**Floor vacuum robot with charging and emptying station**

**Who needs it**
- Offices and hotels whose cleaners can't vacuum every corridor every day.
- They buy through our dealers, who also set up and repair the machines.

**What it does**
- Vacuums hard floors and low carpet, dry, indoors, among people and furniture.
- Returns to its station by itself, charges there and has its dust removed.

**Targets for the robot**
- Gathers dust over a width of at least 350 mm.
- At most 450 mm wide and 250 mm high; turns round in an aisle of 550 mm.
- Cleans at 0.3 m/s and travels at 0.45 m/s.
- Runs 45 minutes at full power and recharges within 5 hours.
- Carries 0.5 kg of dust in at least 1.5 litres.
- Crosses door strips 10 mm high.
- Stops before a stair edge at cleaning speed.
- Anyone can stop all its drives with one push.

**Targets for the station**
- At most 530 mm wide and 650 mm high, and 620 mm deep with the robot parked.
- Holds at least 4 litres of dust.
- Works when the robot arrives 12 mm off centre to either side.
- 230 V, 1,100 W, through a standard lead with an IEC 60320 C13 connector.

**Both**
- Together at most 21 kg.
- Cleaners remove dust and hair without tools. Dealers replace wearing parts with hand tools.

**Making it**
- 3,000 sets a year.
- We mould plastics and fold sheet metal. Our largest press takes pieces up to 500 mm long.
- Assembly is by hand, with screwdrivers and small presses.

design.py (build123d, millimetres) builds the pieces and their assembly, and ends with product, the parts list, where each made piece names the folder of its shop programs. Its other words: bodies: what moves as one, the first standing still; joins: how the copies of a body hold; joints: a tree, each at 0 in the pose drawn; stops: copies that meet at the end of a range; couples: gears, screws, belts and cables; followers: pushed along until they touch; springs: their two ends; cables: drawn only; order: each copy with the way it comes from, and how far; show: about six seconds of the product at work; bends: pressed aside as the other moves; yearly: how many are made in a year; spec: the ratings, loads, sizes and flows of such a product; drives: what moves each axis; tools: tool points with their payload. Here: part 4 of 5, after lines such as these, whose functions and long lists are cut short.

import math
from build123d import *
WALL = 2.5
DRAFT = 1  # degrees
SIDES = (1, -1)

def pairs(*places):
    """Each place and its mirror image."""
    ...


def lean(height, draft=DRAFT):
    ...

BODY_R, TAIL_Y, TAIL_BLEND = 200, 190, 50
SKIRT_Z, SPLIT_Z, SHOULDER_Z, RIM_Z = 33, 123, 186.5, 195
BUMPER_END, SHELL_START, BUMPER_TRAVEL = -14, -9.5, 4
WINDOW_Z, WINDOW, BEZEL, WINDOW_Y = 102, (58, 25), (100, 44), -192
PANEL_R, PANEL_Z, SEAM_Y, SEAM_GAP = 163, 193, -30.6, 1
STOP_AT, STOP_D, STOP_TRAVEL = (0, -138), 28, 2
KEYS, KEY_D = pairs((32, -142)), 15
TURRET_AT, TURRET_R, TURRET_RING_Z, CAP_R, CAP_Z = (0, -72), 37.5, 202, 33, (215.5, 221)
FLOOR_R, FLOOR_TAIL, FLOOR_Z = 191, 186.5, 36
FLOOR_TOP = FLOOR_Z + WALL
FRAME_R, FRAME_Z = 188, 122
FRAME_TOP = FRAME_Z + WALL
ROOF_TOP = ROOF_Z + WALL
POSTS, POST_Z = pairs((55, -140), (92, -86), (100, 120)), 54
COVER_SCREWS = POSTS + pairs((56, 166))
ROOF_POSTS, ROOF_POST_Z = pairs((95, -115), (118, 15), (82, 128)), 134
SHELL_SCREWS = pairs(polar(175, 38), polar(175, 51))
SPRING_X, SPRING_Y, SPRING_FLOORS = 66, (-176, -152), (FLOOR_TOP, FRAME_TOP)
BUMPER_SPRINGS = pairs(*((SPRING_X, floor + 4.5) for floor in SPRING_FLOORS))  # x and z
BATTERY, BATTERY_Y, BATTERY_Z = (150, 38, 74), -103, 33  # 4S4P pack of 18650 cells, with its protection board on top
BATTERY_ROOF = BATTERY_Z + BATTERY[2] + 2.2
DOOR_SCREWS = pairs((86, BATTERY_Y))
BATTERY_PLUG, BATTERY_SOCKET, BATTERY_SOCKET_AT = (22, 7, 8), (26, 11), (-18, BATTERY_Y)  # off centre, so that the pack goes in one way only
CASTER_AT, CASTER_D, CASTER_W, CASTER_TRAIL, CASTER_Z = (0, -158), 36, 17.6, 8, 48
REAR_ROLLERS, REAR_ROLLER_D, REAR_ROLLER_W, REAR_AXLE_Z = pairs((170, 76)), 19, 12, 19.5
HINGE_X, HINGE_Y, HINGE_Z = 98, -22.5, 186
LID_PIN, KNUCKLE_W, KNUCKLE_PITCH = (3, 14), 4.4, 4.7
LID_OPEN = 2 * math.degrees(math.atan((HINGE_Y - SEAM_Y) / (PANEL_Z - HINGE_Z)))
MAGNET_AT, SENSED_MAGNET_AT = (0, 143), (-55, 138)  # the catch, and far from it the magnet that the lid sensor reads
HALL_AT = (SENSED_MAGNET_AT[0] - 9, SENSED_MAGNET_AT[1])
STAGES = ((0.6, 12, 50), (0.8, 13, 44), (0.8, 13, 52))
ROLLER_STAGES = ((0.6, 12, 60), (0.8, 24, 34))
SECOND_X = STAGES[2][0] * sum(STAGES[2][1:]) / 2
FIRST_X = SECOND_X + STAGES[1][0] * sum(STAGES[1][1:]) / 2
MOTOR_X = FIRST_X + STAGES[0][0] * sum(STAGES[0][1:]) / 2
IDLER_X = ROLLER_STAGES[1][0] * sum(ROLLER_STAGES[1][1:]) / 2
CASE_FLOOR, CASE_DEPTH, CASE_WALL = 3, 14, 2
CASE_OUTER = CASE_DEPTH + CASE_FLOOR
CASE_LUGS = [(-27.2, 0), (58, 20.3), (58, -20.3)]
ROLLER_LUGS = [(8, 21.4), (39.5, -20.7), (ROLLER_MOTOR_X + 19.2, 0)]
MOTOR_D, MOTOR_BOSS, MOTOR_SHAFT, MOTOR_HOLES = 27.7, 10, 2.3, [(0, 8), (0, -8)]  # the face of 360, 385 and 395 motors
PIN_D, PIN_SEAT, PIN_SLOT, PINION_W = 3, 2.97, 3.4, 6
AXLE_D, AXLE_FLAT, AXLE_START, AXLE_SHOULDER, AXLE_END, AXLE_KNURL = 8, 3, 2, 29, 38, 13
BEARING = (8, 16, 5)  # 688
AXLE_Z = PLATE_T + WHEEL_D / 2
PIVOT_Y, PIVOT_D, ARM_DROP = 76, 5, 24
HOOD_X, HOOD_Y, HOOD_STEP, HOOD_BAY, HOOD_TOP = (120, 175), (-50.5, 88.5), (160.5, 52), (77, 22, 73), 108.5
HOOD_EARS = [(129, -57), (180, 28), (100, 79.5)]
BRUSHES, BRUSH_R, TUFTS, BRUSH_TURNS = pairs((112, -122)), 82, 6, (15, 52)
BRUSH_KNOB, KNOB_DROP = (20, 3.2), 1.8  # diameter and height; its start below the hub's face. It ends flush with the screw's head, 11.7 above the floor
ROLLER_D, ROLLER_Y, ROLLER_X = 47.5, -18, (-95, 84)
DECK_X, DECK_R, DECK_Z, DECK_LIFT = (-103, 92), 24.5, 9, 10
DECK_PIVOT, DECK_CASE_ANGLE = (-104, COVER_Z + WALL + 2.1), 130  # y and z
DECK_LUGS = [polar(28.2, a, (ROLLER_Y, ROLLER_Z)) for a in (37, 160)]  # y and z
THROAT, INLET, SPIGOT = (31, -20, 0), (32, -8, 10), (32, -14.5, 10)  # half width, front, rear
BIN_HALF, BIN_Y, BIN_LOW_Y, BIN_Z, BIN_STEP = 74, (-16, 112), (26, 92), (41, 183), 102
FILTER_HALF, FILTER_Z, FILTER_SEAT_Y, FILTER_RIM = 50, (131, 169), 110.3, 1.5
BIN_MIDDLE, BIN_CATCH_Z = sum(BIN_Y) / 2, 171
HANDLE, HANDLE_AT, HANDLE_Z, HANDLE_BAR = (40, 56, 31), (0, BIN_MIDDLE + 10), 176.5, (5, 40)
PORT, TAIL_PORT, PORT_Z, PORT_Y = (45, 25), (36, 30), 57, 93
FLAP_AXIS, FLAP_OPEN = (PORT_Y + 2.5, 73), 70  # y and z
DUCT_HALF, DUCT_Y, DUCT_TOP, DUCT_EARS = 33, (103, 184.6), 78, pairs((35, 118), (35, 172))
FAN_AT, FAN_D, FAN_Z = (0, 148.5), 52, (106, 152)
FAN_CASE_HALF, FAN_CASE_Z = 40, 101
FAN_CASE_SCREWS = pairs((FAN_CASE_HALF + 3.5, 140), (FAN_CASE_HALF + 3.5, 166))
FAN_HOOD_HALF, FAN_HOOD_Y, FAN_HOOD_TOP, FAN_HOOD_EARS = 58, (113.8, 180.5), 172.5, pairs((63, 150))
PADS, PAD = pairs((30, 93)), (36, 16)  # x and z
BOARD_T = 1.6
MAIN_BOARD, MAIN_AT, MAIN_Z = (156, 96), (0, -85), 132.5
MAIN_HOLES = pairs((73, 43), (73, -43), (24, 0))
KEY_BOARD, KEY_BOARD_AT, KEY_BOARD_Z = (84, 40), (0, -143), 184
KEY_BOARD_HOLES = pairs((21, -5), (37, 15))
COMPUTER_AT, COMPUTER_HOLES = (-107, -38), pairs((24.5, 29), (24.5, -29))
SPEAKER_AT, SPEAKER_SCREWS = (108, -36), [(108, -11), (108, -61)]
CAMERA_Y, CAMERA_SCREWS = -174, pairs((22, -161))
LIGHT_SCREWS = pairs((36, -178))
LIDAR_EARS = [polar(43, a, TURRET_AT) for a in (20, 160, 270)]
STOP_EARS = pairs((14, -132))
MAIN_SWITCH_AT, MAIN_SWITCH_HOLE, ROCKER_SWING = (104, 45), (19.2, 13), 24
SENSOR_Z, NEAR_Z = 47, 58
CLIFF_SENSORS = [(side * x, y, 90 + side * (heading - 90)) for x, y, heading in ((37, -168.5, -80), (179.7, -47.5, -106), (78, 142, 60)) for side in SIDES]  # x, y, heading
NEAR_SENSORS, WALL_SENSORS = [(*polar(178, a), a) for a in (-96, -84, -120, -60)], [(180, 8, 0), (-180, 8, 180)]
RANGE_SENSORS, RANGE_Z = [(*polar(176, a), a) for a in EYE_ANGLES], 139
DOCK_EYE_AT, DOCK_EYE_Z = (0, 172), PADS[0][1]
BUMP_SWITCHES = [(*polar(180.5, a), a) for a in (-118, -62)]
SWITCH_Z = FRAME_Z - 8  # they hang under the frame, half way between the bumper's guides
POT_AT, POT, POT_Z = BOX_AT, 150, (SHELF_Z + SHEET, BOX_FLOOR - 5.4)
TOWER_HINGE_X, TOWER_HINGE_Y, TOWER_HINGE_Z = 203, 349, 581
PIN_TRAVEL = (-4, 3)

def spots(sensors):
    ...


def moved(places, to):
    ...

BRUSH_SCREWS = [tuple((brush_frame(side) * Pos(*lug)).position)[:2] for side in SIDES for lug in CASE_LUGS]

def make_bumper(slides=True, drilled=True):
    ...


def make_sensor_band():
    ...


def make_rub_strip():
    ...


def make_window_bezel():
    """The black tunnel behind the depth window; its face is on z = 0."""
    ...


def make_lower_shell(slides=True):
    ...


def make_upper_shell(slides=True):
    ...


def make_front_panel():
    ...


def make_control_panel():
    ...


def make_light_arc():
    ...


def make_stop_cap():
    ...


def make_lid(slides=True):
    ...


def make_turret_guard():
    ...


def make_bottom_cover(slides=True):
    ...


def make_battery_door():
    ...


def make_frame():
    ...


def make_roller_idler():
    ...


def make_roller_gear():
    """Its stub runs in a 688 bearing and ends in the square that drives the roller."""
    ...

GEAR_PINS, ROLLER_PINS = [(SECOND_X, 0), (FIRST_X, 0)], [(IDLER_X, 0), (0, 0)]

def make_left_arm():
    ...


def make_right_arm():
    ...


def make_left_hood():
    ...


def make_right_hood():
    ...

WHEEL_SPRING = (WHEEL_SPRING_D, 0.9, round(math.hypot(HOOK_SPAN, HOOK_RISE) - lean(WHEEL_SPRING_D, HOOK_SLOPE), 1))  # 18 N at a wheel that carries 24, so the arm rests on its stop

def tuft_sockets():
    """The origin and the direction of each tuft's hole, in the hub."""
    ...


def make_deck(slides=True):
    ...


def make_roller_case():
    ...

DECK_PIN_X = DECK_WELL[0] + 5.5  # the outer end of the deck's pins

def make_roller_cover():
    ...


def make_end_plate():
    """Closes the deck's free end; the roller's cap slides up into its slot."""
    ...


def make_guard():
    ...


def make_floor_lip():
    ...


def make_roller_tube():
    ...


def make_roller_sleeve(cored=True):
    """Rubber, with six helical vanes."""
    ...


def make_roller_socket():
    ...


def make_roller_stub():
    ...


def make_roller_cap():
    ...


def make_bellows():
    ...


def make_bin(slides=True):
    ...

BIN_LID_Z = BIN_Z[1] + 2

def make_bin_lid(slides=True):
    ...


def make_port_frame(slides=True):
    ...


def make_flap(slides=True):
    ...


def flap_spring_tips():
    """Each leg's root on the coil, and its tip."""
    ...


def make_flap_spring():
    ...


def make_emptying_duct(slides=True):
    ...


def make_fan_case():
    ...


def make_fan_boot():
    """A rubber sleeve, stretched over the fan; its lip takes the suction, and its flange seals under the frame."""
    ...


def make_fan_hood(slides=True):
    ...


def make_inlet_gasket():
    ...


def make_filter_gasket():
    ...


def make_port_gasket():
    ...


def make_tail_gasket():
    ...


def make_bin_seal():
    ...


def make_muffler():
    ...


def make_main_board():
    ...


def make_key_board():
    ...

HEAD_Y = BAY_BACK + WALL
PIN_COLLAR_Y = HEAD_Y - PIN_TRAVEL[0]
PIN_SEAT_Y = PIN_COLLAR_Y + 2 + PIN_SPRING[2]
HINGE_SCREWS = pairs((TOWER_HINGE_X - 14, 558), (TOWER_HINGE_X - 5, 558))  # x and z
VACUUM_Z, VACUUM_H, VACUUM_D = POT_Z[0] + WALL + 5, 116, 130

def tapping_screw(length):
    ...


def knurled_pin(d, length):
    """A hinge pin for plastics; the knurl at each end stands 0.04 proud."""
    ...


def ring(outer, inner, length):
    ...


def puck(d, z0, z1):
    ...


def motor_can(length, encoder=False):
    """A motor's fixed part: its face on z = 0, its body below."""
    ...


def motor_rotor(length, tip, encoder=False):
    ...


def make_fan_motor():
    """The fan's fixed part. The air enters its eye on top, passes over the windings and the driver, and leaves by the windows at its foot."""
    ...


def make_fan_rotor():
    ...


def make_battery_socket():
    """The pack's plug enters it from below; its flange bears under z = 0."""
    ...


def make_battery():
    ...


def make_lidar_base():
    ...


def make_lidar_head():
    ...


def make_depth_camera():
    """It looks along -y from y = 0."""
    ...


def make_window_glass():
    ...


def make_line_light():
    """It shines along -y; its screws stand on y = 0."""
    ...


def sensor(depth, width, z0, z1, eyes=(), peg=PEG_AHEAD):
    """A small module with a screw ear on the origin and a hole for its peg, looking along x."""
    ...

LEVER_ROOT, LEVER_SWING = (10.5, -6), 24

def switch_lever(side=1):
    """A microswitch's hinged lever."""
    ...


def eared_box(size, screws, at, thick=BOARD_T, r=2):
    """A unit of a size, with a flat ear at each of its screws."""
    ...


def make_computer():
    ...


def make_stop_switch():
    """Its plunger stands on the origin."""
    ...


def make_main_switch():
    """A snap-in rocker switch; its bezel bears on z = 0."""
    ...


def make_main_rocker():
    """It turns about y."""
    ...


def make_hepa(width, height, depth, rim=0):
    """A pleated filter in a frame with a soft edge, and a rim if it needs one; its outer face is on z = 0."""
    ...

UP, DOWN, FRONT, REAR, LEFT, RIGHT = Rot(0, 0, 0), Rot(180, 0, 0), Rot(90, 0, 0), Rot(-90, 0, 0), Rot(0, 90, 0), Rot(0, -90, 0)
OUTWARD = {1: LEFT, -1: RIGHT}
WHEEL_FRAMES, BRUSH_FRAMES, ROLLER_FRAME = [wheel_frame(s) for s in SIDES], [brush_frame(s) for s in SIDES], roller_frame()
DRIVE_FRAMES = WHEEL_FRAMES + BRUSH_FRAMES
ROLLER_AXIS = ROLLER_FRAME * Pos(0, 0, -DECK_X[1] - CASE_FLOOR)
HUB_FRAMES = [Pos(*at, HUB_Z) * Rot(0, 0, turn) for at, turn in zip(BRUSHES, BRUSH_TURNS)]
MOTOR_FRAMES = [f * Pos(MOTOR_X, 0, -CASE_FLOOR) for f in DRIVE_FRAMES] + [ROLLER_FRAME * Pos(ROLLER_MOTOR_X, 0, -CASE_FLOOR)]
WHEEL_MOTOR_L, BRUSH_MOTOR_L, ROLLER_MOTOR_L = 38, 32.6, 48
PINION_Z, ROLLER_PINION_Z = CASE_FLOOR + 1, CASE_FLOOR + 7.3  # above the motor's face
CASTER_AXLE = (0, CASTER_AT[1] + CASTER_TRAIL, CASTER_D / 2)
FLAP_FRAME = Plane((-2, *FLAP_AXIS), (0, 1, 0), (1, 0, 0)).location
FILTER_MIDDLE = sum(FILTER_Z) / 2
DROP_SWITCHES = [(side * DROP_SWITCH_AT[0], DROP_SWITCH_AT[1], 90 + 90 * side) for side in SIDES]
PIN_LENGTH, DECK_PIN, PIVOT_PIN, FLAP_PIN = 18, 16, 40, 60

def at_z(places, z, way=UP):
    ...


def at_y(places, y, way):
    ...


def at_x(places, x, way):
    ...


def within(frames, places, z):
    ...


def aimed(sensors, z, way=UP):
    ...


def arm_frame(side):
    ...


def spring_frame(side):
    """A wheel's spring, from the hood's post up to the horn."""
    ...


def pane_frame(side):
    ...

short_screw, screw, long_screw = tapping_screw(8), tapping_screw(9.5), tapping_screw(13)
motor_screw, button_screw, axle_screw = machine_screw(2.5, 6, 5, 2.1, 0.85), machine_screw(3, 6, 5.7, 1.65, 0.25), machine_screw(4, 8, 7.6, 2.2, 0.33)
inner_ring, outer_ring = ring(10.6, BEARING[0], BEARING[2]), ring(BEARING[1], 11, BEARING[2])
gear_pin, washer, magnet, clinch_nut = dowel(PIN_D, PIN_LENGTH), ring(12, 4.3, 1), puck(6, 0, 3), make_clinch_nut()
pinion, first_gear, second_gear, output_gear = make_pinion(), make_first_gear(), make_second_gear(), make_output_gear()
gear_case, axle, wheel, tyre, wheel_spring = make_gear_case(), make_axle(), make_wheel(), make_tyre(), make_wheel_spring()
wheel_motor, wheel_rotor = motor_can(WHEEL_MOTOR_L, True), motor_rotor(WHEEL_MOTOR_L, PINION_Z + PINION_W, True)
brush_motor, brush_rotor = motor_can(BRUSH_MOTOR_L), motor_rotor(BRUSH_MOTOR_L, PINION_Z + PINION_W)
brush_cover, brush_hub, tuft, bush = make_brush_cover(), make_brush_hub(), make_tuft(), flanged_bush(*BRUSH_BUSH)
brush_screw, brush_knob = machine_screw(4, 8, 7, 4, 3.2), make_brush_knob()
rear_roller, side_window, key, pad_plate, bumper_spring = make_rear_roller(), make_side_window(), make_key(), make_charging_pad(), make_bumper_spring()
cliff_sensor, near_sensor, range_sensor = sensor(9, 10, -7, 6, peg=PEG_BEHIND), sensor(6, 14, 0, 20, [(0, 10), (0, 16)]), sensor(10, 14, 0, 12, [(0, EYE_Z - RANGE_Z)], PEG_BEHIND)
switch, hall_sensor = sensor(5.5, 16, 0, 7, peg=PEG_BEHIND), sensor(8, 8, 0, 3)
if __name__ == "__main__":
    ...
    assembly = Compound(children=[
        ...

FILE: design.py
        *[at * second_gear for at in within(DRIVE_FRAMES, [(SECOND_X, 0)], 0)],  # Second gear
        *[at * output_gear for at in DRIVE_FRAMES],  # Output gear
        *[at * axle for at in WHEEL_FRAMES + [hub * Pos(0, 0, AXLE_END) * DOWN for hub in HUB_FRAMES]],  # Axle
        *[at * washer for at in within(WHEEL_FRAMES, [(0, 0)], AXLE_END) + [hub * DOWN for hub in HUB_FRAMES]],  # Axle washer
        *[at * axle_screw for at in within(WHEEL_FRAMES, [(0, 0)], AXLE_END + 1)],  # Axle screw
        *[at * pinion for at in within(MOTOR_FRAMES[:4], [(0, 0)], PINION_Z) + within(MOTOR_FRAMES[4:5], [(0, 0)], ROLLER_PINION_Z)],  # Pinion
        *[at * motor_screw for at in within(MOTOR_FRAMES, MOTOR_HOLES, CASE_FLOOR)],  # Motor screw
        # Wheel modules
        *[at * wheel_motor for at in MOTOR_FRAMES[:2]],  # Wheel motor
        *[at * wheel_rotor for at in MOTOR_FRAMES[:2]],  # Wheel rotor
        arm_frame(1) * make_left_arm(),  # Left arm-1
        arm_frame(-1) * make_right_arm(),  # Right arm-1
        *[at * screw for at in within(WHEEL_FRAMES, CASE_LUGS, CASE_OUTER)],  # Arm screw
        *[at * Pos(0, 0, z) * inner_ring for at in WHEEL_FRAMES for z in (CASE_DEPTH, AXLE_SHOULDER - BEARING[2])],  # Wheel bearing inner
        *[at * Pos(0, 0, z) * outer_ring for at in WHEEL_FRAMES for z in (CASE_DEPTH, AXLE_SHOULDER - BEARING[2])],  # Wheel bearing outer
        *[at * Pos(0, 0, CASE_DEPTH + BEARING[2]) * ring(10.5, AXLE_D + 0.1, 5) for at in WHEEL_FRAMES],  # Bearing spacer
        *[at * wheel for at in WHEEL_FRAMES],  # Wheel
        *[at * tyre for at in WHEEL_FRAMES],  # Tyre
        Pos() * make_left_hood(),  # Left hood-1
        Pos() * make_right_hood(),  # Right hood-1
        *[Pos(side * (HOOD_X[0] + 0.25), PIVOT_Y, AXLE_Z) * OUTWARD[side] * knurled_pin(PIVOT_D, PIVOT_PIN) for side in SIDES],  # Pivot pin
        *[spring_frame(side) * wheel_spring for side in SIDES],  # Wheel spring
        *[at * switch for at in aimed(DROP_SWITCHES, HOOD_TOP)],  # Drop switch
        aimed(DROP_SWITCHES, HOOD_TOP)[0] * switch_lever(1),  # Left drop lever-1
        aimed(DROP_SWITCHES, HOOD_TOP)[1] * switch_lever(-1),  # Right drop lever-1
        *[at * short_screw for at in at_z(spots(DROP_SWITCHES), HOOD_TOP + BOARD_T)],  # Drop switch screw
        *[at * screw for at in at_z(pairs(*HOOD_EARS), FLOOR_Z - WALL, DOWN)],  # Hood screw
        # Side brushes
        *[at * brush_motor for at in MOTOR_FRAMES[2:4]],  # Brush motor
        *[at * brush_rotor for at in MOTOR_FRAMES[2:4]],  # Brush rotor
        *[at * brush_cover for at in BRUSH_FRAMES],  # Brush cover
        *[at * DOWN * bush for at in within(BRUSH_FRAMES, [(0, 0)], AXLE_SHOULDER)],  # Brush bush
        *[at * long_screw for at in at_z(BRUSH_SCREWS, FLOOR_Z, DOWN)],  # Brush drive screw
        *[at * brush_hub for at in HUB_FRAMES],  # Brush hub
        *[at * DOWN * Pos(0, 0, 1) * brush_screw for at in HUB_FRAMES],  # Brush screw
        *[at * DOWN * Pos(0, 0, KNOB_DROP) * brush_knob for at in HUB_FRAMES],  # Brush knob
        *[at * socket * tuft for at in HUB_FRAMES for socket in tuft_sockets()],  # Tuft
        # Roller deck
        Pos() * make_deck(),  # Deck-1
        ROLLER_FRAME * make_roller_case(),  # Roller case-1
        ROLLER_FRAME * make_roller_cover(),  # Roller cover-1
        Pos() * make_end_plate(),  # End plate-1
        *[at * screw for at in at_x(DECK_LUGS, DECK_X[1] + CASE_FLOOR, LEFT) + at_x(DECK_LUGS, DECK_X[0] - 3, RIGHT)],  # Deck screw
        *[at * screw for at in within([ROLLER_FRAME], ROLLER_LUGS, CASE_OUTER)],  # Roller cover screw
        MOTOR_FRAMES[4] * motor_can(ROLLER_MOTOR_L),  # Roller motor-1
        MOTOR_FRAMES[4] * motor_rotor(ROLLER_MOTOR_L, ROLLER_PINION_Z + PINION_W),  # Roller rotor-1
        *[at * gear_pin for at in within([ROLLER_FRAME], ROLLER_PINS, -2)],  # Roller gear pin
        ROLLER_FRAME * Pos(IDLER_X, 0) * make_roller_idler(),  # Roller idler-1
        ROLLER_FRAME * make_roller_gear(),  # Roller gear-1
        *[at * inner_ring for at in (ROLLER_FRAME * Pos(0, 0, -0.5 - BEARING[2]), ROLLER_AXIS * Pos(0, 0, DECK_X[0] - BEARING[2]))],  # Roller bearing inner
        *[at * outer_ring for at in (ROLLER_FRAME * Pos(0, 0, -0.5 - BEARING[2]), ROLLER_AXIS * Pos(0, 0, DECK_X[0] - BEARING[2]))],  # Roller bearing outer
        ROLLER_AXIS * make_roller_tube(),  # Roller tube-1
        ROLLER_AXIS * make_roller_sleeve(),  # Roller sleeve-1
        ROLLER_AXIS * make_roller_socket(),  # Roller socket-1
        ROLLER_AXIS * make_roller_stub(),  # Roller stub-1
        ROLLER_AXIS * make_roller_cap(),  # Roller cap-1
        Pos() * make_guard(),  # Guard-1
        Pos(ROLLER_X[0], ROLLER_Y + 19, DECK_Z - WALL) * make_floor_lip(),  # Floor lip-1
        Pos() * make_bellows(),  # Bellows-1
        *[Pos(side * DECK_PIN_X, *DECK_PIVOT) * OUTWARD[-side] * knurled_pin(4, DECK_PIN) for side in SIDES],  # Deck pin
        # Bin and air path
        Pos() * make_bin(),  # Bin-1
        Pos() * make_bin_lid(),  # Bin lid-1
        Pos(-HANDLE_BAR[1] / 2, HANDLE_AT[1], HANDLE_Z) * LEFT * knurled_pin(*HANDLE_BAR),  # Handle bar-1
        Pos(0, BIN_MIDDLE, BIN_LID_Z) * DOWN * make_bin_seal(),  # Bin seal-1
        Pos(0, FILTER_SEAT_Y + 0.8, FILTER_MIDDLE) * FRONT * make_hepa(2 * FILTER_HALF, FILTER_Z[1] - FILTER_Z[0], 18, FILTER_RIM),  # Bin filter-1
        Pos() * make_port_frame(),  # Port frame-1
        Pos() * make_flap(),  # Flap-1
        Pos(-FLAP_PIN / 2, *FLAP_AXIS) * LEFT * knurled_pin(2, FLAP_PIN),  # Flap pin-1
        FLAP_FRAME * make_flap_spring(),  # Flap spring-1
        Pos(0, sum(INLET[1:]) / 2, BIN_STEP - 3) * make_inlet_gasket(),  # Inlet gasket-1
        Pos() * make_emptying_duct(),  # Emptying duct-1
        Pos(0, DUCT_Y[0] + 0.35, (FLOOR_TOP + DUCT_TOP) / 2) * FRONT * make_port_gasket(),  # Port gasket-1
        Pos(0, DUCT_Y[1] - 0.33, PORT_Z) * Rot(DRAFT, 0, 0) * REAR * make_tail_gasket(),  # Tail gasket-1
        *[at * screw for at in at_z(DUCT_EARS, FLOOR_Z, DOWN)],  # Duct screw
        Pos() * make_fan_case(),  # Fan case-1
        *[at * screw for at in at_z(FAN_CASE_SCREWS, FRAME_TOP)],  # Fan case screw
        Pos(*FAN_AT, FAN_Z[0]) * make_fan_motor(),  # Fan motor-1
        Pos(*FAN_AT, FAN_Z[0]) * make_fan_rotor(),  # Fan rotor-1
        Pos(*FAN_AT) * make_fan_boot(),  # Fan boot-1
        Pos(0, TAIL_Y - 3, (FRAME_Z + FAN_CASE_Z + WALL) / 2) * FRONT * make_muffler(),  # Muffler-1
        Pos() * make_fan_hood(),  # Fan hood-1
        Pos(0, FAN_HOOD_Y[0] + lean(FILTER_MIDDLE - FRAME_TOP), FILTER_MIDDLE) * Rot(-DRAFT, 0, 0) * FRONT * make_filter_gasket(),  # Filter gasket-1
        *[at * screw for at in at_z(FAN_HOOD_EARS, FRAME_TOP + WALL)],  # Fan hood screw
        # Sensors on the chassis
        *[at * cliff_sensor for at in aimed(CLIFF_SENSORS, SENSOR_Z)],  # Cliff sensor
        *[at * near_sensor for at in aimed(NEAR_SENSORS, NEAR_Z) + aimed(WALL_SENSORS, SENSOR_Z)],  # Proximity sensor
        Pos(*DOCK_EYE_AT, DOCK_EYE_Z - 7) * Rot(0, 0, 90) * sensor(9, 16, 0, 11, pairs((4, 7))),  # Dock receiver-1
        *[at * short_screw for at in at_z(spots(CLIFF_SENSORS + WALL_SENSORS), SENSOR_Z + BOARD_T) + at_z(spots(NEAR_SENSORS), NEAR_Z + BOARD_T) + at_z([DOCK_EYE_AT], DOCK_EYE_Z - 7 + BOARD_T)],  # Chassis sensor screw
        # The frame and what it carries
        Pos() * make_frame(),  # Frame-1
        *[at * screw for at in at_z(POSTS, POST_Z + WALL)],  # Frame screw
        Pos(*MAIN_AT, MAIN_Z) * make_main_board(),  # Main board-1
        Pos(*COMPUTER_AT, MAIN_Z) * make_computer(),  # Computer-1
        Pos(*SPEAKER_AT, MAIN_Z) * eared_box((40, 40, 14), SPEAKER_SCREWS, SPEAKER_AT, r=8),  # Speaker-1
        *[at * short_screw for at in at_z(moved(MAIN_HOLES, MAIN_AT) + moved(COMPUTER_HOLES, COMPUTER_AT) + SPEAKER_SCREWS, MAIN_Z + BOARD_T)],  # Board screw
        Pos(0, CAMERA_Y, WINDOW_Z) * make_depth_camera(),  # Depth camera-1
        *[at * button_screw for at in at_z(CAMERA_SCREWS, WINDOW_Z + 12.5 + WALL)],  # Camera screw
        Pos(0, LIGHT_SCREWS[0][1], FRAME_TOP) * make_line_light(),  # Line light-1
        *[at * screw for at in at_z(LIGHT_SCREWS, FRAME_TOP + WALL)],  # Line light screw
        *[at * range_sensor for at in aimed(RANGE_SENSORS, RANGE_Z)],  # Range sensor
        *[at * switch for at in aimed(BUMP_SWITCHES, SWITCH_Z, DOWN)],  # Bumper switch
        *[at * switch_lever() for at in aimed(BUMP_SWITCHES, SWITCH_Z, DOWN)],  # Bumper lever

        *[at * short_screw for at in at_z(spots(RANGE_SENSORS), RANGE_Z + BOARD_T) + at_z(spots(BUMP_SWITCHES), SWITCH_Z - BOARD_T, DOWN)],  # Frame sensor screw
        # Shells and top
        Pos() * make_lower_shell(),  # Lower shell-1
        *[at * screw for at in at_z(SHELL_SCREWS, SKIRT_Z, DOWN)],  # Lower shell screw
        *[pane_frame(side) * side_window for side in SIDES],  # Side window
        *[at * pad_plate for at in at_y(PADS, TAIL_Y, REAR)],  # Charging pad
        Pos() * make_upper_shell(),  # Upper shell-1
        *[at * screw for at in at_z(ROOF_POSTS, ROOF_POST_Z + WALL)],  # Upper shell screw
        Pos(*TURRET_AT, ROOF_TOP) * make_lidar_base(),  # Lidar base-1
        Pos(*TURRET_AT, ROOF_TOP) * make_lidar_head(),  # Lidar head-1
        Pos(*TURRET_AT) * make_turret_guard(),  # Turret guard-1
        *[at * tapping_screw(12) for at in at_z(LIDAR_EARS, ROOF_TOP + 2 + WALL)],  # Lidar screw
        Pos(*STOP_AT, ROOF_TOP) * make_stop_switch(),  # Stop switch-1
        Pos(*STOP_AT, ROOF_TOP) * puck(6, 2 + STOP_TRAVEL, PANEL_Z - ROOF_TOP),  # Stop plunger-1
        Pos(*STOP_AT, PANEL_Z) * make_stop_cap(),  # Stop cap-1
        *[at * screw for at in at_z(STOP_EARS, ROOF_TOP + WALL)],  # Stop switch screw
        Pos(*MAIN_SWITCH_AT, ROOF_TOP) * make_main_switch(),  # Main switch-1
        Pos(*MAIN_SWITCH_AT, ROOF_TOP) * Rot(0, -ROCKER_SWING / 2, 0) * make_main_rocker(),  # Main rocker-1
        Pos(*KEY_BOARD_AT, KEY_BOARD_Z) * make_key_board(),  # Key board-1
        *[at * key for at in at_z(KEYS, KEY_BOARD_Z + BOARD_T)],  # Key
        Pos(*HALL_AT, KEY_BOARD_Z) * hall_sensor,  # Lid sensor-1
        *[at * short_screw for at in at_z(moved(KEY_BOARD_HOLES, KEY_BOARD_AT) + [HALL_AT], KEY_BOARD_Z + BOARD_T)],  # Roof screw
        Pos() * make_front_panel(),  # Front panel-1
        Pos() * make_control_panel(),  # Control panel-1
        Pos() * make_light_arc(),  # Light arc-1
        Pos() * make_lid(),  # Lid-1
        *[Pos(side * (HINGE_X - LID_PIN[1] / 2), HINGE_Y, HINGE_Z) * OUTWARD[side] * knurled_pin(*LID_PIN) for side in SIDES],  # Lid pin
        *[at * magnet for at in at_z([MAGNET_AT], PANEL_Z - 9) + at_z([MAGNET_AT, SENSED_MAGNET_AT], PANEL_Z - 5.5)],  # Lid magnet
        # Bumper
        Pos() * make_bumper(),  # Bumper-1
        Pos() * make_sensor_band(),  # Sensor band-1
        Pos() * make_rub_strip(),  # Rub strip-1
        Pos(0, WINDOW_Y + 1, WINDOW_Z) * REAR * make_window_bezel(),  # Window bezel-1
        Pos(0, WINDOW_Y + 8, WINDOW_Z) * REAR * make_window_glass(),  # Window glass-1
        *[at * bumper_spring for at in at_y(BUMPER_SPRINGS, SPRING_Y[0], REAR)],  # Bumper spring
        # Underside
        Pos() * make_bottom_cover(),  # Bottom cover-1
        *[at * screw for at in at_z(COVER_SCREWS, FLOOR_Z - WALL, DOWN)],  # Bottom cover screw
        *[at * rear_roller for at in at_z(REAR_ROLLERS, REAR_AXLE_Z, LEFT)],  # Rear roller
        *[at * Pos(0, 0, -9) * knurled_pin(4, 18) for at in at_z(REAR_ROLLERS, REAR_AXLE_Z, LEFT)],  # Rear roller pin
        Pos(*BATTERY_SOCKET_AT, BATTERY_ROOF) * make_battery_socket(),  # Battery socket-1
        Pos(0, BATTERY_Y, BATTERY_Z) * make_battery(),  # Battery-1
        Pos() * make_battery_door(),  # Battery door-1
        *[at * screw for at in at_z(DOOR_SCREWS, FLOOR_Z - WALL, DOWN)],  # Battery door screw
    ])


# ================================================================ the product
SILVER, DARK, BLACK = "#a4a6aa paint", "#404042 plastic", "#141415 plastic"
INSIDE, PALE, LAMP = "#2a2b2d plastic", "#d9d9d4 plastic", "#35d0e6 plastic"
ABOVE, BELOW, AHEAD, BEHIND, PORTSIDE, STARBOARD = [0, 0, 1], [0, 0, -1], [0, -1, 0], [0, 1, 0], [1, 0, 0], [-1, 0, 0]
HANDS = ("left", "right")
DRIVE_NAMES = ("left wheel", "right wheel", "left brush", "right brush")


def made(material, finish, *names, **more):
    return {name: {"folder": name.lower().replace(" ", "_"), "material": material, "finish": finish, **more} for name in names}


def standard(what, *names):
    return {name: {"bought": what} for name in names}


def unit(what, finish, material="ABS", **more):
    return {"bought": what, "finish": finish, "material": material, **more}


def tapped(d, pitch, places, z0, z1):
    return [{"male": False, "d": d, "pitch": pitch, "from": [x, y, z0], "to": [x, y, z1]} for x, y in places]


def motor(name, what, can_grams, rotor_grams):
    return {f"{name} motor": unit(what, "zinc steel", "steel", grams=can_grams, threads=tapped(2.5, 0.45, MOTOR_HOLES, 0, -4.2)),
            f"{name} rotor": unit(what, "steel", "steel", grams=rotor_grams)}


def each(name, count, group=0):
    """The copies of a piece that belong to one of several like groups."""
    return [f"{name}-{group * count + k + 1}" for k in range(count)]


def one(*names, number=1):
    return [f"{name}-{number}" for name in names]


def point(frame, x=0, y=0, z=0):
    return [round(v, 3) for v in (frame * Pos(x, y, z)).position]


def put(copies, way=None, travel=20, **more):
    copies = [copies if "-" in copies or copies[0] == "@" else f"{copies}-1"] if isinstance(copies, str) else copies
    return {"put": copies, **({"from": way, "travel": travel} if way else {}), **more}


def group(name, *steps):
    return {"group": name, "steps": list(steps)}


def against(way):
    return [-v for v in way]


def hinge(name, on, at, axis, **more):
    return {"name": name, "type": "hinge", "on": on, "moves": name, "at": list(at), "axis": axis, **more}


def slide(name, on, at, axis, low, high, **more):
    return {"name": name, "type": "slide", "on": on, "moves": name, "at": list(at), "axis": axis, "range": [low, high], **more}


def mesh(follows, drive, ratio, follower, driver):
    return {"follows": follows, "drive": drive, "ratio": ratio, "between": [follower, driver]}


def step_up(stage):
    return -stage[2] / stage[1]


VACUUM_UNIT, LIDAR_UNIT = "through-flow vacuum motor 230 V 1000 W with thermal cut-out", "time-of-flight lidar with brushless spin motor 5 V 2 W"
STOP_UNIT, SWITCH_UNIT = "latching stop switch, normally closed, 24 V 3 A", "lever microswitch module 3.3 V 0.1 A, tripping by 5 degrees"
FAN_UNIT = "through-flow brushless vacuum motor with balanced impeller 14.4 V 90 W, 60000 rpm, with driver and speed signal"
MAIN_SWITCH_UNIT = "snap-in rocker switch, on-off, 24 V 10 A"
PIECES = {
    # Robot, outside
    **made("PC-ABS", SILVER, "Bumper", "Lower shell"),
    **made("ABS", DARK, "Upper shell"),
    **made("ABS", "#5c5d5f paint", "Front panel", "Lid"),
    **made("PC", BLACK, "Sensor band", "Side window", "Control panel", "Turret guard"),
    **made("ABS", BLACK, "Window bezel", "Bottom cover", "Battery door", "Guard"),
    **made("PA6", BLACK, "Brush hub", "Brush knob"),
    **made("TPU", "#29292b plastic", "Rub strip", "Tyre"),
    **made("PC", LAMP, "Light arc", "Light bar"),
    **made("silicone", "#333436 plastic", "Key"),
    **made("ABS", "#d8401f plastic", "Stop cap"),
    # Robot, inside
    **made("ABS V0", INSIDE, "Chassis", "Frame"),
    **made("ABS", INSIDE, "Left hood", "Right hood", "Deck", "Emptying duct", "Fan hood", "Fan case", "Roller socket", "Bin lid"),
    **made("PA6-GF30", INSIDE, "Wheel", "Gear case", "Left arm", "Right arm", "Brush cover", "Roller case", "Roller cover", "End plate", "Caster fork", "Roller stub", "Roller cap"),
    **made("acetal (POM)", PALE, "First gear", "Second gear", "Output gear", "Roller idler", "Roller gear", "Rear roller"),
    **made("acetal (POM)", BLACK, "Caster wheel"),
    **made("brass C360", "brass", "Pinion"),
    **made("brass C360", "nickel", "Charging pin"),
    **made("brass C260", "nickel", "Charging pad"),
    **made("stainless steel 303", "stainless steel", "Caster stem"),
    **made("stainless steel 303", "stainless steel", "Axle", threads=tapped(4, 0.7, [(0, 0)], AXLE_END, AXLE_END - 9)),
    **made("spring steel", "steel", "Wheel spring", "Bumper spring", "Pin spring"),
    **made("stainless spring steel 301", "stainless steel", "Flap spring"),
    **made("aluminium 6063-T6", "aluminium", "Roller tube"),
    **made("rubber NBR", "#55575a plastic", "Roller sleeve"),
    **made("rubber EPDM", "black rubber", "Floor lip", "Fan boot"),
    **made("silicone", "black rubber", "Bellows"),
    **made("PC", "clear", "Bin", "Port frame", "Flap"),
    **made("foam", "black foam", "Inlet gasket", "Filter gasket", "Port gasket", "Tail gasket", "Bin seal", "Muffler", "Nozzle gasket", "Lid gasket", "Pot gasket", "Motor filter", "Exhaust foam"),
    **made("FR4", "green", "Main board", "Key board", "Dock board"),
    # Station
    **made("steel DC01", "#939498 paint", "Wrap", "Back panel", "Filter hatch"),
    **made("galvanised steel DX51D", "zinc steel", "Shelf"),
    **made("ABS", "#77787b plastic", "Bay liner"),
    **made("ABS", "#1e1e20 plastic", "Collar"),
    **made("ABS", "#505052 plastic", "Station lid"),
    **made("ABS", BLACK, "Floor plate"),
    **made("ABS V0", INSIDE, "Base", "Dock head", "Bag box", "Bag nozzle", "Motor pot"),
    **made("rubber EPDM", "black rubber", "Lower mount", "Upper mount"),
    # Standard parts
    **standard("TAPPING 2.9x8", "Base screw", "Pot screw", "Station sensor screw", "Hinge flap screw", "Drop switch screw", "Chassis sensor screw",
               "Board screw", "Frame sensor screw", "Roof screw"),
    **standard("TAPPING 2.9x9.5", "Floor plate screw", "Liner screw", "Dock head screw", "Pot ear screw", "Bag box screw", "Arm screw", "Hood screw", "Deck screw",
               "Roller cover screw", "Duct screw", "Fan case screw", "Fan hood screw", "Frame screw", "Line light screw", "Lower shell screw", "Upper shell screw",
               "Stop switch screw", "Bottom cover screw", "Battery door screw"),
    **standard("TAPPING 2.9x12", "Lidar screw"),
    **standard("TAPPING 2.9x13", "Brush drive screw"),
    **standard("ISO7045 M2.5x6", "Motor screw"),  # with a locking patch
    **standard("ISO7380 M3x6", "Side screw", "Back screw", "Shelf screw", "Collar screw", "Hatch screw", "Hinge leaf screw", "Camera screw"),
    **standard("ISO7380 M4x8", "Axle screw"),  # with a locking patch
    **standard("ISO4762 M4x8", "Brush screw"),  # without a patch, as fingers undo it
    **standard("STUD M3x10", "Earth stud"),
    **standard("ISO4032 M3", "Earth nut"),
    **standard("CLINCH M3", "Shelf nut", "Shelf foot nut", "Wrap nut", "Collar nut", "Hatch nut"),
    **standard("BEARING 688", "Wheel bearing inner", "Wheel bearing outer", "Roller bearing inner", "Roller bearing outer"),
    **standard(f"ISO2338 {PIN_D}x{PIN_LENGTH}", "Gear pin", "Roller gear pin"),
    **standard("DIN6799 4", "Caster clip"),
    **standard("MAGNET 6x3", "Lid magnet", "Station lid magnet"),
    **standard("FOOT 20x3", "Foot"),
    **standard("LED 5", "Beacon"),
    # Bought units
    **motor("Wheel", "DC motor 385 size 14.4 V 15 W with magnetic encoder", 48, 30),
    **motor("Brush", "DC motor 360 size 14.4 V 4 W", 35, 20),
    **motor("Roller", "DC motor 395 size 14.4 V 25 W", 66, 40),
    "Fan motor": unit(FAN_UNIT, "aluminium", "steel", grams=95),
    "Fan rotor": unit(FAN_UNIT, "steel", "steel", grams=20),
    **{name: unit(f"hinge pin {d} x {length}, knurled at its ends", "steel", "steel") for name, d, length in (
        ("Pivot pin", PIVOT_D, PIVOT_PIN), ("Deck pin", 4, DECK_PIN), ("Flap pin", 2, FLAP_PIN), ("Caster pin", 4, 24), ("Rear roller pin", 4, 18), ("Lid pin", *LID_PIN),
        ("Handle bar", *HANDLE_BAR))},
    "Grommet": unit("cable grommet 9 x 5", "black rubber", "rubber EPDM"),
    "Battery socket": unit("keyed blade socket for a battery pack, 5 poles, 20 A", BLACK, grams=4),
    "Earth washer": unit("toothed lock washer DIN 6797 M3", "zinc steel", "steel"),
    "Axle washer": unit("wide washer ISO 7093 M4", "zinc steel", "steel"),
    "Earth terminal": unit("crimp ring terminal M3", "tin", "copper"),
    "Brush bush": unit("flanged sintered bronze bush 8 x 12 x 15", "bronze", "bronze"),
    "Caster bush": unit("flanged sintered bronze bush 6 x 8 x 16", "bronze", "bronze"),
    "Bearing spacer": unit("bearing spacer 8 x 10.5 x 5", "steel", "steel"),
    "Tuft": unit("tuft of nylon bristle 0.2", BLACK, "PA6 bristle", grams=0.6, flexible=True),
    "Battery": unit("lithium-ion battery pack 4S4P 14.4 V 10.4 Ah 20 A with protection board, thermistor and blade plug", "#2f5fae plastic", grams=840),
    "Lidar base": unit(LIDAR_UNIT, BLACK, grams=75),
    "Lidar head": unit(LIDAR_UNIT, BLACK, grams=45),
    "Depth camera": unit("stereo depth camera module 5 V 2 W", BLACK, grams=60, threads=tapped(3, 0.5, moved(CAMERA_SCREWS, (0, -CAMERA_Y)), 12.5, 7)),
    "Window glass": unit("cover glass 63 x 29 x 2", "smoked clear", "glass"),
    "Line light": unit("infrared line projector module 5 V 0.5 W", BLACK, grams=8),
    "Computer": unit("navigation computer module 5 V 8 W with heat sink", "aluminium", grams=70),
    "Speaker": unit("loudspeaker 4 ohm 3 W", BLACK, grams=25),
    "Cliff sensor": unit("infrared cliff sensor module 3.3 V", BLACK, grams=3),
    "Proximity sensor": unit("infrared proximity sensor module 3.3 V", BLACK, grams=3),
    "Range sensor": unit("time-of-flight range sensor module 3.3 V", BLACK, grams=3),
    "Dock receiver": unit("infrared docking receiver module 3.3 V, two eyes", BLACK, grams=3),
    "Lid sensor": unit("Hall sensor module 3.3 V", BLACK, grams=1),
    "Station lid sensor": unit("Hall sensor module 5 V", BLACK, grams=1),
    "Bag sensor": unit("pressure sensor module 5 V, 0 to 25 kPa", BLACK, grams=2),
    **{name: unit(SWITCH_UNIT, BLACK, grams=3) for name in ("Drop switch", "Bumper switch")},
    **{name: unit(SWITCH_UNIT, "stainless steel", "stainless spring steel 301") for name in ("Left drop lever", "Right drop lever", "Bumper lever")},
    "Stop switch": unit(STOP_UNIT, BLACK, grams=6),
    "Stop plunger": unit(STOP_UNIT, PALE, grams=1),
    "Main switch": unit(MAIN_SWITCH_UNIT, BLACK, grams=4),
    "Main rocker": unit(MAIN_SWITCH_UNIT, BLACK, grams=1),
    "Bin filter": unit("pleated HEPA filter 100 x 38 x 18", "white", "paper", grams=18),
    "Exhaust filter": unit("pleated HEPA filter 100 x 50 x 40", "white", "paper", grams=41),
    "Bag": unit("fleece dust bag 4.5 l with card collar", "white", "felt", grams=45),
    "Hose": unit("suction hose 35 bore", "#55575a plastic", "rubber", grams=190, flexible=True),
    "Vacuum motor": unit(VACUUM_UNIT, "zinc steel", "steel", grams=820),
    "Vacuum rotor": unit(VACUUM_UNIT, "aluminium", "steel", grams=430),
    "Charger": unit("enclosed lithium-ion charger 230 V to 16.8 V 3 A", BLACK, grams=320),
    "Fan relay": unit("enclosed solid-state relay 230 V 16 A", BLACK, grams=40),
    "Mains inlet": unit("IEC 60320 C14 inlet 230 V 10 A with fuse and switch", BLACK, grams=28),
    "Lamp strip": unit("LED strip module 5 V 0.5 W", "white", grams=2),
    **{f"{hand} hinge {half}": unit(f"torque hinge 0.8 N m, {hand.lower()} hand", "zinc steel", "steel") for hand in ("Left", "Right") for half in ("leaf", "flap")},
}
for hand, side in zip(("Left", "Right"), SIDES):
    PIECES[f"{hand} hinge leaf"]["threads"] = [{"male": False, "d": 3, "pitch": 0.5, "from": [side * (x - TOWER_HINGE_X), 1.25, z - TOWER_HINGE_Z], "to": [side * (x - TOWER_HINGE_X), -1.2, z - TOWER_HINGE_Z]}
                                               for x, z in HINGE_SCREWS[::2]]

BODIES = {
    "station": ["Base-1"],
    "robot": one("Chassis", "Caster bush", "Bellows", "Left hood", "Right hood", "Inlet gasket", "Emptying duct", "Port gasket", "Tail gasket", "Fan case", "Fan boot", "Fan motor", "Muffler", "Fan hood",
                 "Filter gasket", "Dock receiver", "Frame", "Main board", "Computer", "Speaker", "Depth camera", "Line light", "Lower shell", "Upper shell", "Lidar base", "Turret guard",
                 "Stop switch", "Main switch", "Key board", "Lid sensor", "Front panel", "Control panel", "Light arc", "Lid magnet", "Bottom cover", "Battery", "Battery socket", "Battery door")
    + [copy for name in ("Pivot pin", "Wheel spring", "Drop switch", "Drop switch screw", "Brush motor", "Brush cover", "Brush bush", "Fan hood screw", "Camera screw", "Line light screw",
                         "Bumper switch", "Side window", "Charging pad", "Stop switch screw", "Key", "Lid pin", "Rear roller pin", "Battery door screw")
       for copy in each(name, 2)]
    + each("Gear case", 2, 1) + each("Gear pin", 4, 1) + each("Motor screw", 4, 1) + each("Bumper spring", 4) + each("Hood screw", 6) + each("Brush drive screw", 6) + each("Duct screw", 4)
    + each("Fan case screw", 4) + each("Cliff sensor", 6) + each("Proximity sensor", 6) + each("Chassis sensor screw", 13) + each("Frame screw", 6) + each("Board screw", 12)
    + each("Range sensor", 3) + each("Frame sensor screw", 5) + each("Lower shell screw", 4) + each("Upper shell screw", 6) + each("Lidar screw", 3) + each("Roof screw", 5)
    + each("Bottom cover screw", 8),
    "caster": one("Caster fork", "Caster stem", "Caster clip", "Caster pin"),
    "caster wheel": one("Caster wheel"),
    "deck": one("Deck", "Roller case", "Roller cover", "End plate", "Roller motor", "Roller cap", "Guard", "Floor lip") + each("Deck screw", 4) + each("Roller cover screw", 3)
    + each("Motor screw", 2, 4) + each("Roller gear pin", 2) + each("Roller bearing outer", 2) + each("Deck pin", 2),
    "roller": one("Roller gear", "Roller tube", "Roller sleeve", "Roller socket", "Roller stub") + each("Roller bearing inner", 2),
    "roller idler": one("Roller idler"),
    "roller rotor": ["Roller rotor-1", "Pinion-5"],
    "fan": one("Fan rotor"),
    "lidar": one("Lidar head"),
    "bumper": one("Bumper", "Sensor band", "Rub strip", "Window bezel", "Window glass"),
    "stop button": one("Stop plunger", "Stop cap"),
    "main rocker": one("Main rocker"),
    "lid": ["Lid-1", "Lid magnet-2", "Lid magnet-3"],
    "bin": one("Bin", "Bin lid", "Handle bar", "Bin seal", "Bin filter", "Port frame", "Flap pin", "Flap spring"),
    "flap": one("Flap"),
    "station lid": one("Station lid", "Lid gasket", "Station lid magnet", "Left hinge flap", "Right hinge flap") + each("Hinge flap screw", 4),
    "station fan": one("Vacuum rotor"),
}

# The inlet and the main switch snap into their cut-outs, the front panel's pegs have crush ribs, and the pads' tabs are folded over inside; barbs, ribs and folds aren't drawn
JOINS = [[a, b, how] for how, couples in {
    "glue": [("Nozzle gasket", "Dock head"), ("Light bar", "Collar"), ("Lamp strip", "Light bar"), ("Exhaust foam", "Filter hatch"), ("Lid gasket", "Station lid"),
             ("Station lid magnet", "Station lid"), ("Inlet gasket", "Chassis"), ("Port gasket", "Emptying duct"), ("Filter gasket", "Fan hood"), ("Muffler", "Fan case"),
             ("Bin seal", "Bin lid"), ("Control panel", "Front panel"), ("Light arc", "Control panel"), ("Sensor band", "Bumper"), ("Rub strip", "Bumper"),
             ("Window bezel", "Bumper"), ("Window glass", "Window bezel"), ("Floor lip", "Guard"), ("Roller sleeve", "Roller tube"),
             ("Roller socket", "Roller tube"), ("Roller stub", "Roller tube"), ("Pot gasket", "Bag box"), ("Bag nozzle", "Bag box"), ("Battery socket", "Chassis"),
             ("Roller bearing outer", "Roller case"), ("Tail gasket", "Emptying duct"), ("Stop cap", "Stop plunger"), ("Lid magnet", "Upper shell")],
    "press": [("Earth stud", "Shelf"), ("Exhaust filter", "Motor pot"), ("Mains inlet", "Back panel"), ("Hose", "Dock head"), ("Hose", "Bag box"), ("Caster stem", "Caster fork"), ("Caster pin", "Caster fork"),
              ("Roller bearing inner", "Roller gear"), ("Grommet", "Motor pot"), ("Bellows", "Chassis"), ("Bag", "Bag nozzle"), ("Fan motor", "Fan boot"), ("Caster bush", "Chassis"), ("Handle bar", "Bin lid"), ("Main switch", "Upper shell"),
              ("Roller gear pin", "Roller case"), ("Deck pin", "Roller cover"), ("Bin filter", "Bin"), ("Flap pin", "Port frame"), ("Front panel", "Upper shell")],
    "snap": [("Guard", "Deck"), ("Bin lid", "Bin"), ("Caster clip", "Caster stem")],
    "weld": [("Port frame", "Bin")],
    "rests": [("Motor filter", "Bag box")],
}.items() for a, b in (one(*couple) for couple in couples)]
JOINS += [["Lid magnet-2", "Lid-1", "glue"], ["Lid magnet-3", "Lid-1", "glue"], ["Earth stud-2", "Back panel-1", "press"], ["Earth stud-3", "Wrap-1", "press"],
          ["Roller bearing inner-2", "Roller stub-1", "press"], ["Roller bearing outer-2", "Roller cap-1", "glue"],
          ["Roller gear pin-2", "Roller cover-1", "press"], ["Deck pin-2", "End plate-1", "press"], ["Pinion-5", "Roller rotor-1", "glue"]]
JOINS += [[copy, f"{seat}-1", how] for name, count, seat, how in (
    ("Foot", 4, "Base", "glue"), ("Shelf nut", 4, "Shelf", "press"), ("Shelf foot nut", 4, "Shelf", "press"), ("Wrap nut", 8, "Wrap", "press"), ("Collar nut", 6, "Wrap", "press"),
    ("Hatch nut", 2, "Back panel", "press"), ("Beacon", 2, "Dock head", "glue"), ("Side window", 2, "Lower shell", "glue"),
    ("Charging pad", 2, "Lower shell", "glue"), ("Lid pin", 2, "Upper shell", "press"), ("Rear roller pin", 2, "Bottom cover", "press")) for copy in each(name, count)]

OFF_DOCK = {"travel.slide": 400}
JOINTS = [
    {"name": "travel", "type": "turn-slide", "on": "station", "moves": "robot", "at": [0, 0, AXLE_Z], "axis": AHEAD, "about": ABOVE,
     "range": {"slide": [0, 400], "turn": [-180, 180]}, "after": OFF_DOCK, "comes_out": True, "lifts_off": True},
    hinge("caster", "robot", (*CASTER_AT, CASTER_Z), ABOVE),
    hinge("caster wheel", "caster", CASTER_AXLE, PORTSIDE),
    hinge("deck", "robot", (0, *DECK_PIVOT), PORTSIDE, range=[0, DECK_LIFT], holds_by="load"),
    hinge("roller", "deck", point(ROLLER_AXIS), PORTSIDE),
    hinge("roller idler", "deck", point(ROLLER_FRAME, IDLER_X), PORTSIDE),
    hinge("roller rotor", "deck", point(MOTOR_FRAMES[4]), PORTSIDE),
    hinge("fan", "robot", (*FAN_AT, FAN_Z[0]), ABOVE),
    hinge("lidar", "robot", (*TURRET_AT, RIM_Z), ABOVE),
    slide("bumper", "robot", (0, -BODY_R, WINDOW_Z), BEHIND, 0, BUMPER_TRAVEL),
    slide("stop button", "robot", (*STOP_AT, PANEL_Z), BELOW, 0, STOP_TRAVEL, holds_by=one("Stop plunger", "Stop switch")),
    hinge("main rocker", "robot", (*MAIN_SWITCH_AT, ROOF_TOP), BEHIND, range=[0, ROCKER_SWING], holds_by=one("Main rocker", "Main switch")),
    hinge("lid", "robot", (0, HINGE_Y, HINGE_Z), PORTSIDE, range=[0, round(LID_OPEN)], after=OFF_DOCK, holds_by="hand"),
    slide("bin", "robot", (0, BIN_MIDDLE, BIN_Z[1]), ABOVE, 0, 160, after={**OFF_DOCK, "lid": round(LID_OPEN)}, comes_out=True, lifts_off=True),
    hinge("flap", "bin", (0, *FLAP_AXIS), PORTSIDE, range=[0, FLAP_OPEN], holds_by="load"),
    hinge("station lid", "station", (0, TOWER_HINGE_Y, TOWER_HINGE_Z), STARBOARD, range=[0, 100], holds_by=one("Left hinge flap", "Left hinge leaf")),
    hinge("station fan", "station", (*POT_AT, VACUUM_Z), ABOVE),
]
COUPLES = [mesh("roller idler", "roller", step_up(ROLLER_STAGES[1]), "Roller idler-1", "Roller gear-1"),
           mesh("roller rotor", "roller idler", step_up(ROLLER_STAGES[0]), "Pinion-5", "Roller idler-1")]
DRIVES = [{"joint": "roller", "by": one("Roller motor", "Roller rotor"), "rated": 0.12, "peak": 0.24, "speed": 7800},
          {"joint": "fan", "by": one("Fan motor", "Fan rotor"), "rated": 0.011, "peak": 0.014, "speed": 360000},
          {"joint": "lidar", "by": one("Lidar base", "Lidar head"), "rated": 0.005, "peak": 0.01, "speed": 2880},
          {"joint": "station fan", "by": one("Vacuum motor", "Vacuum rotor"), "rated": 0.22, "peak": 0.5, "speed": 180000}]
STOPS = [{"joint": joint, "at": at, "between": one(a, b)} for joint, at, a, b in (
    ("deck", 0, "Deck", "Bottom cover"), ("deck", DECK_LIFT, "Deck", "Chassis"), ("bumper", 0, "Bumper", "Bottom cover"), ("bumper", BUMPER_TRAVEL, "Bumper", "Bottom cover"),
    ("lid", round(LID_OPEN), "Lid", "Front panel"), ("flap", 0, "Flap", "Bin"), ("flap", FLAP_OPEN, "Flap", "Port frame"))]
SPRINGS = [{"copy": "Flap spring-1", "from": ["bin", point(FLAP_FRAME, *flap_spring_tips()[1][1])], "to": ["flap", point(FLAP_FRAME, *flap_spring_tips()[0][1])]}]
SPRINGS += [{"copy": copy, "from": ["robot", [x, SPRING_Y[1], z]], "to": ["bumper", [x, SPRING_Y[0], z]]} for copy, (x, z) in zip(each("Bumper spring", 4), BUMPER_SPRINGS)]
FOLLOWERS = []

# The four like gear drives
DRIVE_STEPS = []
for k, (name, frame) in enumerate(zip(DRIVE_NAMES, DRIVE_FRAMES)):
    kind, hand = ("Wheel", "Brush")[k // 2], k % 2
    case, pinion_k, first, second, output, axle_k, washer_k = one("Gear case", "Pinion", "First gear", "Second gear", "Output gear", "Axle", "Axle washer", number=k + 1)
    can, rotor, screw_k = one(f"{kind} motor", f"{kind} rotor", ("Axle screw", "Brush screw")[k // 2], number=hand + 1)
    on, axis = (f"{HANDS[hand]} arm", PORTSIDE) if kind == "Wheel" else ("robot", ABOVE)
    out = [SIDES[hand], 0, 0] if kind == "Wheel" else BELOW
    BODIES.update({name: [output, axle_k, washer_k, screw_k], f"{name} second gear": [second], f"{name} first gear": [first], f"{name} rotor": [rotor, pinion_k]})
    if kind == "Wheel":
        JOINTS.append(hinge(on, "robot", (frame.position.X, PIVOT_Y, AXLE_Z), PORTSIDE, range=[0, ARM_DROP], holds_by="load", lifted=True, after=OFF_DOCK))
    JOINTS += [hinge(name + gear, on, point(frame, x), axis) for gear, x in (("", 0), (" second gear", SECOND_X), (" first gear", FIRST_X), (" rotor", MOTOR_X))]
    COUPLES += [mesh(f"{name} second gear", name, step_up(STAGES[2]), second, output), mesh(f"{name} first gear", f"{name} second gear", step_up(STAGES[1]), first, second),
                mesh(f"{name} rotor", f"{name} first gear", step_up(STAGES[0]), pinion_k, first)]
    DRIVES.append({"joint": name, "by": [can, rotor], **({"rated": 0.6, "peak": 1.5, "speed": 640} if kind == "Wheel" else {"rated": 0.1, "peak": 0.45, "speed": 900})})
    JOINS += [[pinion_k, rotor, "glue"], [axle_k, output, "press"]] + [[pin, case, "press"] for pin in each("Gear pin", 2, k)]
    DRIVE_STEPS.append([
        put(case), group(f"{name} motor", put([can, rotor]), put(pinion_k, out)), put(f"@{name} motor", against(out)), put(each("Motor screw", 2, k), out, 25),
        put(each("Gear pin", 2, k), out), put(first, out), group(f"{name} axle", put(output), put(axle_k, out)), put(f"@{name} axle", out), put(second, out)])

# What the robot has on its left and on its right
MODULE_STEPS, HUB_STEPS = [], []
for k, (hand, side) in enumerate(zip(HANDS, SIDES)):
    out, arm, hood, lever = [side, 0, 0], *one(*(f"{hand.title()} {name}" for name in ("arm", "hood", "drop lever")))
    wheel_k, tyre_k, pivot, spring, drop_switch, cover, bush_k, hub, pin = one("Wheel", "Tyre", "Pivot pin", "Wheel spring", "Drop switch", "Brush cover", "Brush bush", "Brush hub", "Charging pin", number=k + 1)
    inner, outer, spacer, tufts = each("Wheel bearing inner", 2, k), each("Wheel bearing outer", 2, k), f"Bearing spacer-{k + 1}", each("Tuft", TUFTS, k)
    BODIES[f"{hand} arm"] = [arm, *one("Gear case", "Wheel motor", number=k + 1), *outer, *each("Gear pin", 2, k), *each("Motor screw", 2, k), *each("Arm screw", 3, k)]
    BODIES[f"{hand} wheel"] += [wheel_k, tyre_k, spacer, *inner]
    BODIES[f"{hand} brush"] += [hub, f"Brush knob-{k + 1}", *tufts]
    BODIES.update({f"{hand} rear roller": [f"Rear roller-{k + 1}"], f"{hand} charging pin": [pin]})
    JOINS += [[tyre_k, wheel_k, "glue"], [pivot, hood, "press"], [bush_k, cover, "press"], [f"Brush knob-{k + 1}", f"Brush screw-{k + 1}", "press"]] + [[t, hub, "glue"] for t in tufts]
    JOINS += [[ring_k, arm, "glue"] for ring_k in outer] + [[ring_k, f"Axle-{k + 1}", "press"] for ring_k in inner]
    JOINTS += [hinge(f"{hand} rear roller", "robot", (*REAR_ROLLERS[k], REAR_AXLE_Z), PORTSIDE), slide(f"{hand} charging pin", "station", (PADS[k][0], HEAD_Y, PADS[k][1]), BEHIND, *PIN_TRAVEL, after=OFF_DOCK)]
    STOPS += [{"joint": f"{hand} arm", "at": at, "between": [arm, hood]} for at in (0, ARM_DROP)]
    FOLLOWERS.append({"joint": f"{hand} charging pin", "between": [pin, f"Charging pad-{k + 1}"], "toward": -1})
    for name, copy, frame, way, presser in ((f"{hand} drop lever", lever, aimed(DROP_SWITCHES, HOOD_TOP)[k], side, arm),
                                            (f"{hand} bumper lever", f"Bumper lever-{2 - k}", aimed(BUMP_SWITCHES, SWITCH_Z, DOWN)[1 - k], 1, "Bumper-1")):
        BODIES[name] = [copy]
        JOINTS.append(hinge(name, "robot", point(frame, LEVER_ROOT[0], way * LEVER_ROOT[1], 4), [0, 0, way * round(point(frame, z=1)[2] - frame.position.Z)], range=[0, LEVER_SWING]))
        FOLLOWERS.append({"joint": name, "between": [copy, presser], "toward": -1})
    SPRINGS += [{"copy": spring, "from": ["robot", point(spring_frame(side))], "to": [f"{hand} arm", point(spring_frame(side), z=WHEEL_SPRING[2])]},
                {"copy": f"Pin spring-{k + 1}", "from": ["station", [PADS[k][0], PIN_SEAT_Y, PADS[k][1]]], "to": [f"{hand} charging pin", [PADS[k][0], PIN_COLLAR_Y + 2, PADS[k][1]]]}]
    MODULE_STEPS += [
        group(f"{hand} wheel module", put(hood),
              group(f"{hand} wheel drive", *DRIVE_STEPS[k], group(f"{hand} arm", put(arm), put([inner[0], outer[0]], against(out)), put(spacer, out), put([inner[1], outer[1]], out)), put(f"@{hand} arm", out, 40),
                    put(each("Arm screw", 3, k), out), group(f"{hand} wheel", put(wheel_k), put(tyre_k, out, 30)), put(f"@{hand} wheel", out, 30), put(f"Axle washer-{k + 1}", out), put(f"Axle screw-{k + 1}", out)),
              put(f"@{hand} wheel drive", BELOW, 100), put(pivot, out, 50), put([drop_switch, lever], ABOVE), put(f"Drop switch screw-{k + 1}", ABOVE), put(spring, ABOVE)),
        put(f"@{hand} wheel module", BELOW, 110),
        group(f"{hand} brush drive", *DRIVE_STEPS[k + 2], group(f"{hand} brush cover", put(cover), put(bush_k, BELOW)), put(f"@{hand} brush cover", BELOW, 30)), put(f"@{hand} brush drive", ABOVE, 90)]
    HUB_STEPS += [group(f"{hand} brush", put(hub), *(put(t, [a - b for a, b in zip(point(HUB_FRAMES[k] * socket, z=1), point(HUB_FRAMES[k] * socket))], 12) for t, socket in zip(tufts, tuft_sockets()))),
                  put(f"@{hand} brush", BELOW, 30), put(f"Axle washer-{k + 3}", BELOW), group(f"{hand} brush screw", put(f"Brush screw-{k + 1}"), put(f"Brush knob-{k + 1}", BELOW)), put(f"@{hand} brush screw", BELOW)]

STATION_ORDER = [
    put("Base"), put(each("Foot", 4), BELOW), put("Floor plate", BELOW), put(each("Floor plate screw", 2), ABOVE),
    put(one("Charger", "Fan relay", "Dock board"), ABOVE), put(each("Base screw", 8), ABOVE, 40),
    group("suction unit", put("Shelf"), put(each("Shelf nut", 2), STARBOARD), put(each("Shelf nut", 2, 1), PORTSIDE), put(each("Shelf foot nut", 4), ABOVE), put("Earth stud", ABOVE),
          put("Earth terminal", BELOW), put("Earth washer", BELOW), put("Earth nut", BELOW),
          put("Motor pot", ABOVE), put(each("Pot screw", 4), BELOW),
          put("Grommet", STARBOARD, 10), put("Lower mount", ABOVE, 140), put(one("Vacuum motor", "Vacuum rotor"), ABOVE, 130), put("Upper mount", ABOVE, 30)),
    put("@suction unit", ABOVE, 60), put(each("Shelf screw", 4), BELOW),
    group("bay", put("Dock head"), put(each("Pin spring", 2), AHEAD, 40), put(each("Charging pin", 2), AHEAD, 50), put(each("Beacon", 2), BEHIND), put("Nozzle gasket", AHEAD),
          put("Bay liner", AHEAD, 40), put(each("Dock head screw", 4), AHEAD)),
    put("@bay", path=[[0, 0, 3], [0, -200, 0]]), put(each("Liner screw", 4), BEHIND, 12),
    group("tower", put("Wrap"), put(each("Wrap nut", 8), AHEAD), put(each("Collar nut", 6), BELOW), put("Earth stud-3", BEHIND), *(put(f"Earth {name}-3", AHEAD) for name in ("terminal", "washer", "nut")),
          group("collar", put("Collar"), put("Light bar", BEHIND, 5), put("Lamp strip", BEHIND, 2), put(one("Station lid sensor", "Bag sensor"), ABOVE), put(each("Station sensor screw", 2), ABOVE)),
          put("@collar", ABOVE), put(each("Collar screw", 6), ABOVE, 30)),
    put("@tower", ABOVE, 420), put(each("Side screw", 2), PORTSIDE), put(each("Side screw", 2, 1), STARBOARD),
    group("bag box", put("Bag box"), put("Pot gasket", BELOW), put("Bag nozzle", path=[[-10, 0, 0], [0, 0, 90]])),
    put("@bag box", ABOVE, 190), put(each("Bag box screw", 4), ABOVE), put(each("Pot ear screw", 4), ABOVE, 190),
    put("Hose", in_place="threaded"), put("Motor filter", ABOVE, 190), put("Bag", path=[[-10, 0, 0], [0, 0, 180]]),
    group("back", put("Back panel"), put("Earth stud-2", BEHIND), *(put(f"Earth {name}-2", AHEAD) for name in ("terminal", "washer", "nut")),
          put(each("Hatch nut", 2), AHEAD), put("Mains inlet", BEHIND, 30)),
    put("@back", BEHIND, 30), put(each("Back screw", 8), BEHIND), put("Exhaust filter", BEHIND, 50),
    group("hatch", put("Filter hatch"), put("Exhaust foam", AHEAD)), put("@hatch", BEHIND), put(each("Hatch screw", 2), BEHIND),
    group("station lid", put("Station lid"), put(one("Lid gasket", "Station lid magnet"), BELOW), put(one("Left hinge leaf", "Left hinge flap"), BELOW), put(one("Right hinge leaf", "Right hinge flap"), BELOW),
          put(each("Hinge flap screw", 4), BELOW)),
    put("@station lid", ABOVE, 40), put(each("Hinge leaf screw", 4), BEHIND),
]
ROBOT_ORDER = [
    put("Chassis"), put("Caster bush", BELOW, 30), put("Battery socket", BELOW, 90),
    group("caster", put("Caster fork"), put("Caster stem", ABOVE), put("Caster wheel", BELOW, 30), put("Caster pin", PORTSIDE, 30)), put("@caster", BELOW, 40), put("Caster clip", STARBOARD, 10),
    *MODULE_STEPS, put(each("Hood screw", 6) + each("Brush drive screw", 6), BELOW),

    group("deck", put("Deck"),
          group("roller drive", put("Roller case"), group("roller motor", put(one("Roller motor", "Roller rotor")), put("Pinion-5", PORTSIDE)), put("@roller motor", STARBOARD, 25),
                put(each("Motor screw", 2, 4), PORTSIDE, 25), put(one("Roller bearing inner", "Roller bearing outer"), PORTSIDE, 25), put("Roller gear pin", PORTSIDE)),
          put("@roller drive", PORTSIDE, 60), put(each("Deck screw", 2), PORTSIDE, 30), put("Roller gear", PORTSIDE, 35), put("Roller idler", PORTSIDE),
          group("roller cover", put("Roller cover"), put("Roller gear pin-2", STARBOARD)), put("@roller cover", PORTSIDE, 25), put(each("Roller cover screw", 3), PORTSIDE),
          group("roller", put("Roller tube"), put("Roller sleeve", PORTSIDE, 190), put("Roller socket", PORTSIDE), put("Roller stub", STARBOARD),
                put(one("Roller bearing inner", "Roller bearing outer", number=2), STARBOARD), put("Roller cap", STARBOARD)),
          put("@roller", path=[[-12, 0, 0], [0, 0, -50]]), put("End plate", STARBOARD), put(each("Deck screw", 2, 1), STARBOARD),
          group("guard", put("Guard"), put("Floor lip", BELOW)), put("@guard", BELOW, 30), put("Deck pin-1", PORTSIDE), put("Deck pin-2", STARBOARD)),
    put("Bellows", BELOW, 70), put("@deck", BELOW, 90),
    group("duct", put("Emptying duct"), put("Port gasket", AHEAD), put("Tail gasket", BEHIND)), put("@duct", ABOVE, 70), put(each("Duct screw", 4), BELOW), put("Inlet gasket", ABOVE),
    put(each("Cliff sensor", 6) + each("Proximity sensor", 6) + ["Dock receiver-1"], ABOVE, 70), put(each("Chassis sensor screw", 13), ABOVE, 70), put(each("Bumper spring", 2), ABOVE, 70),
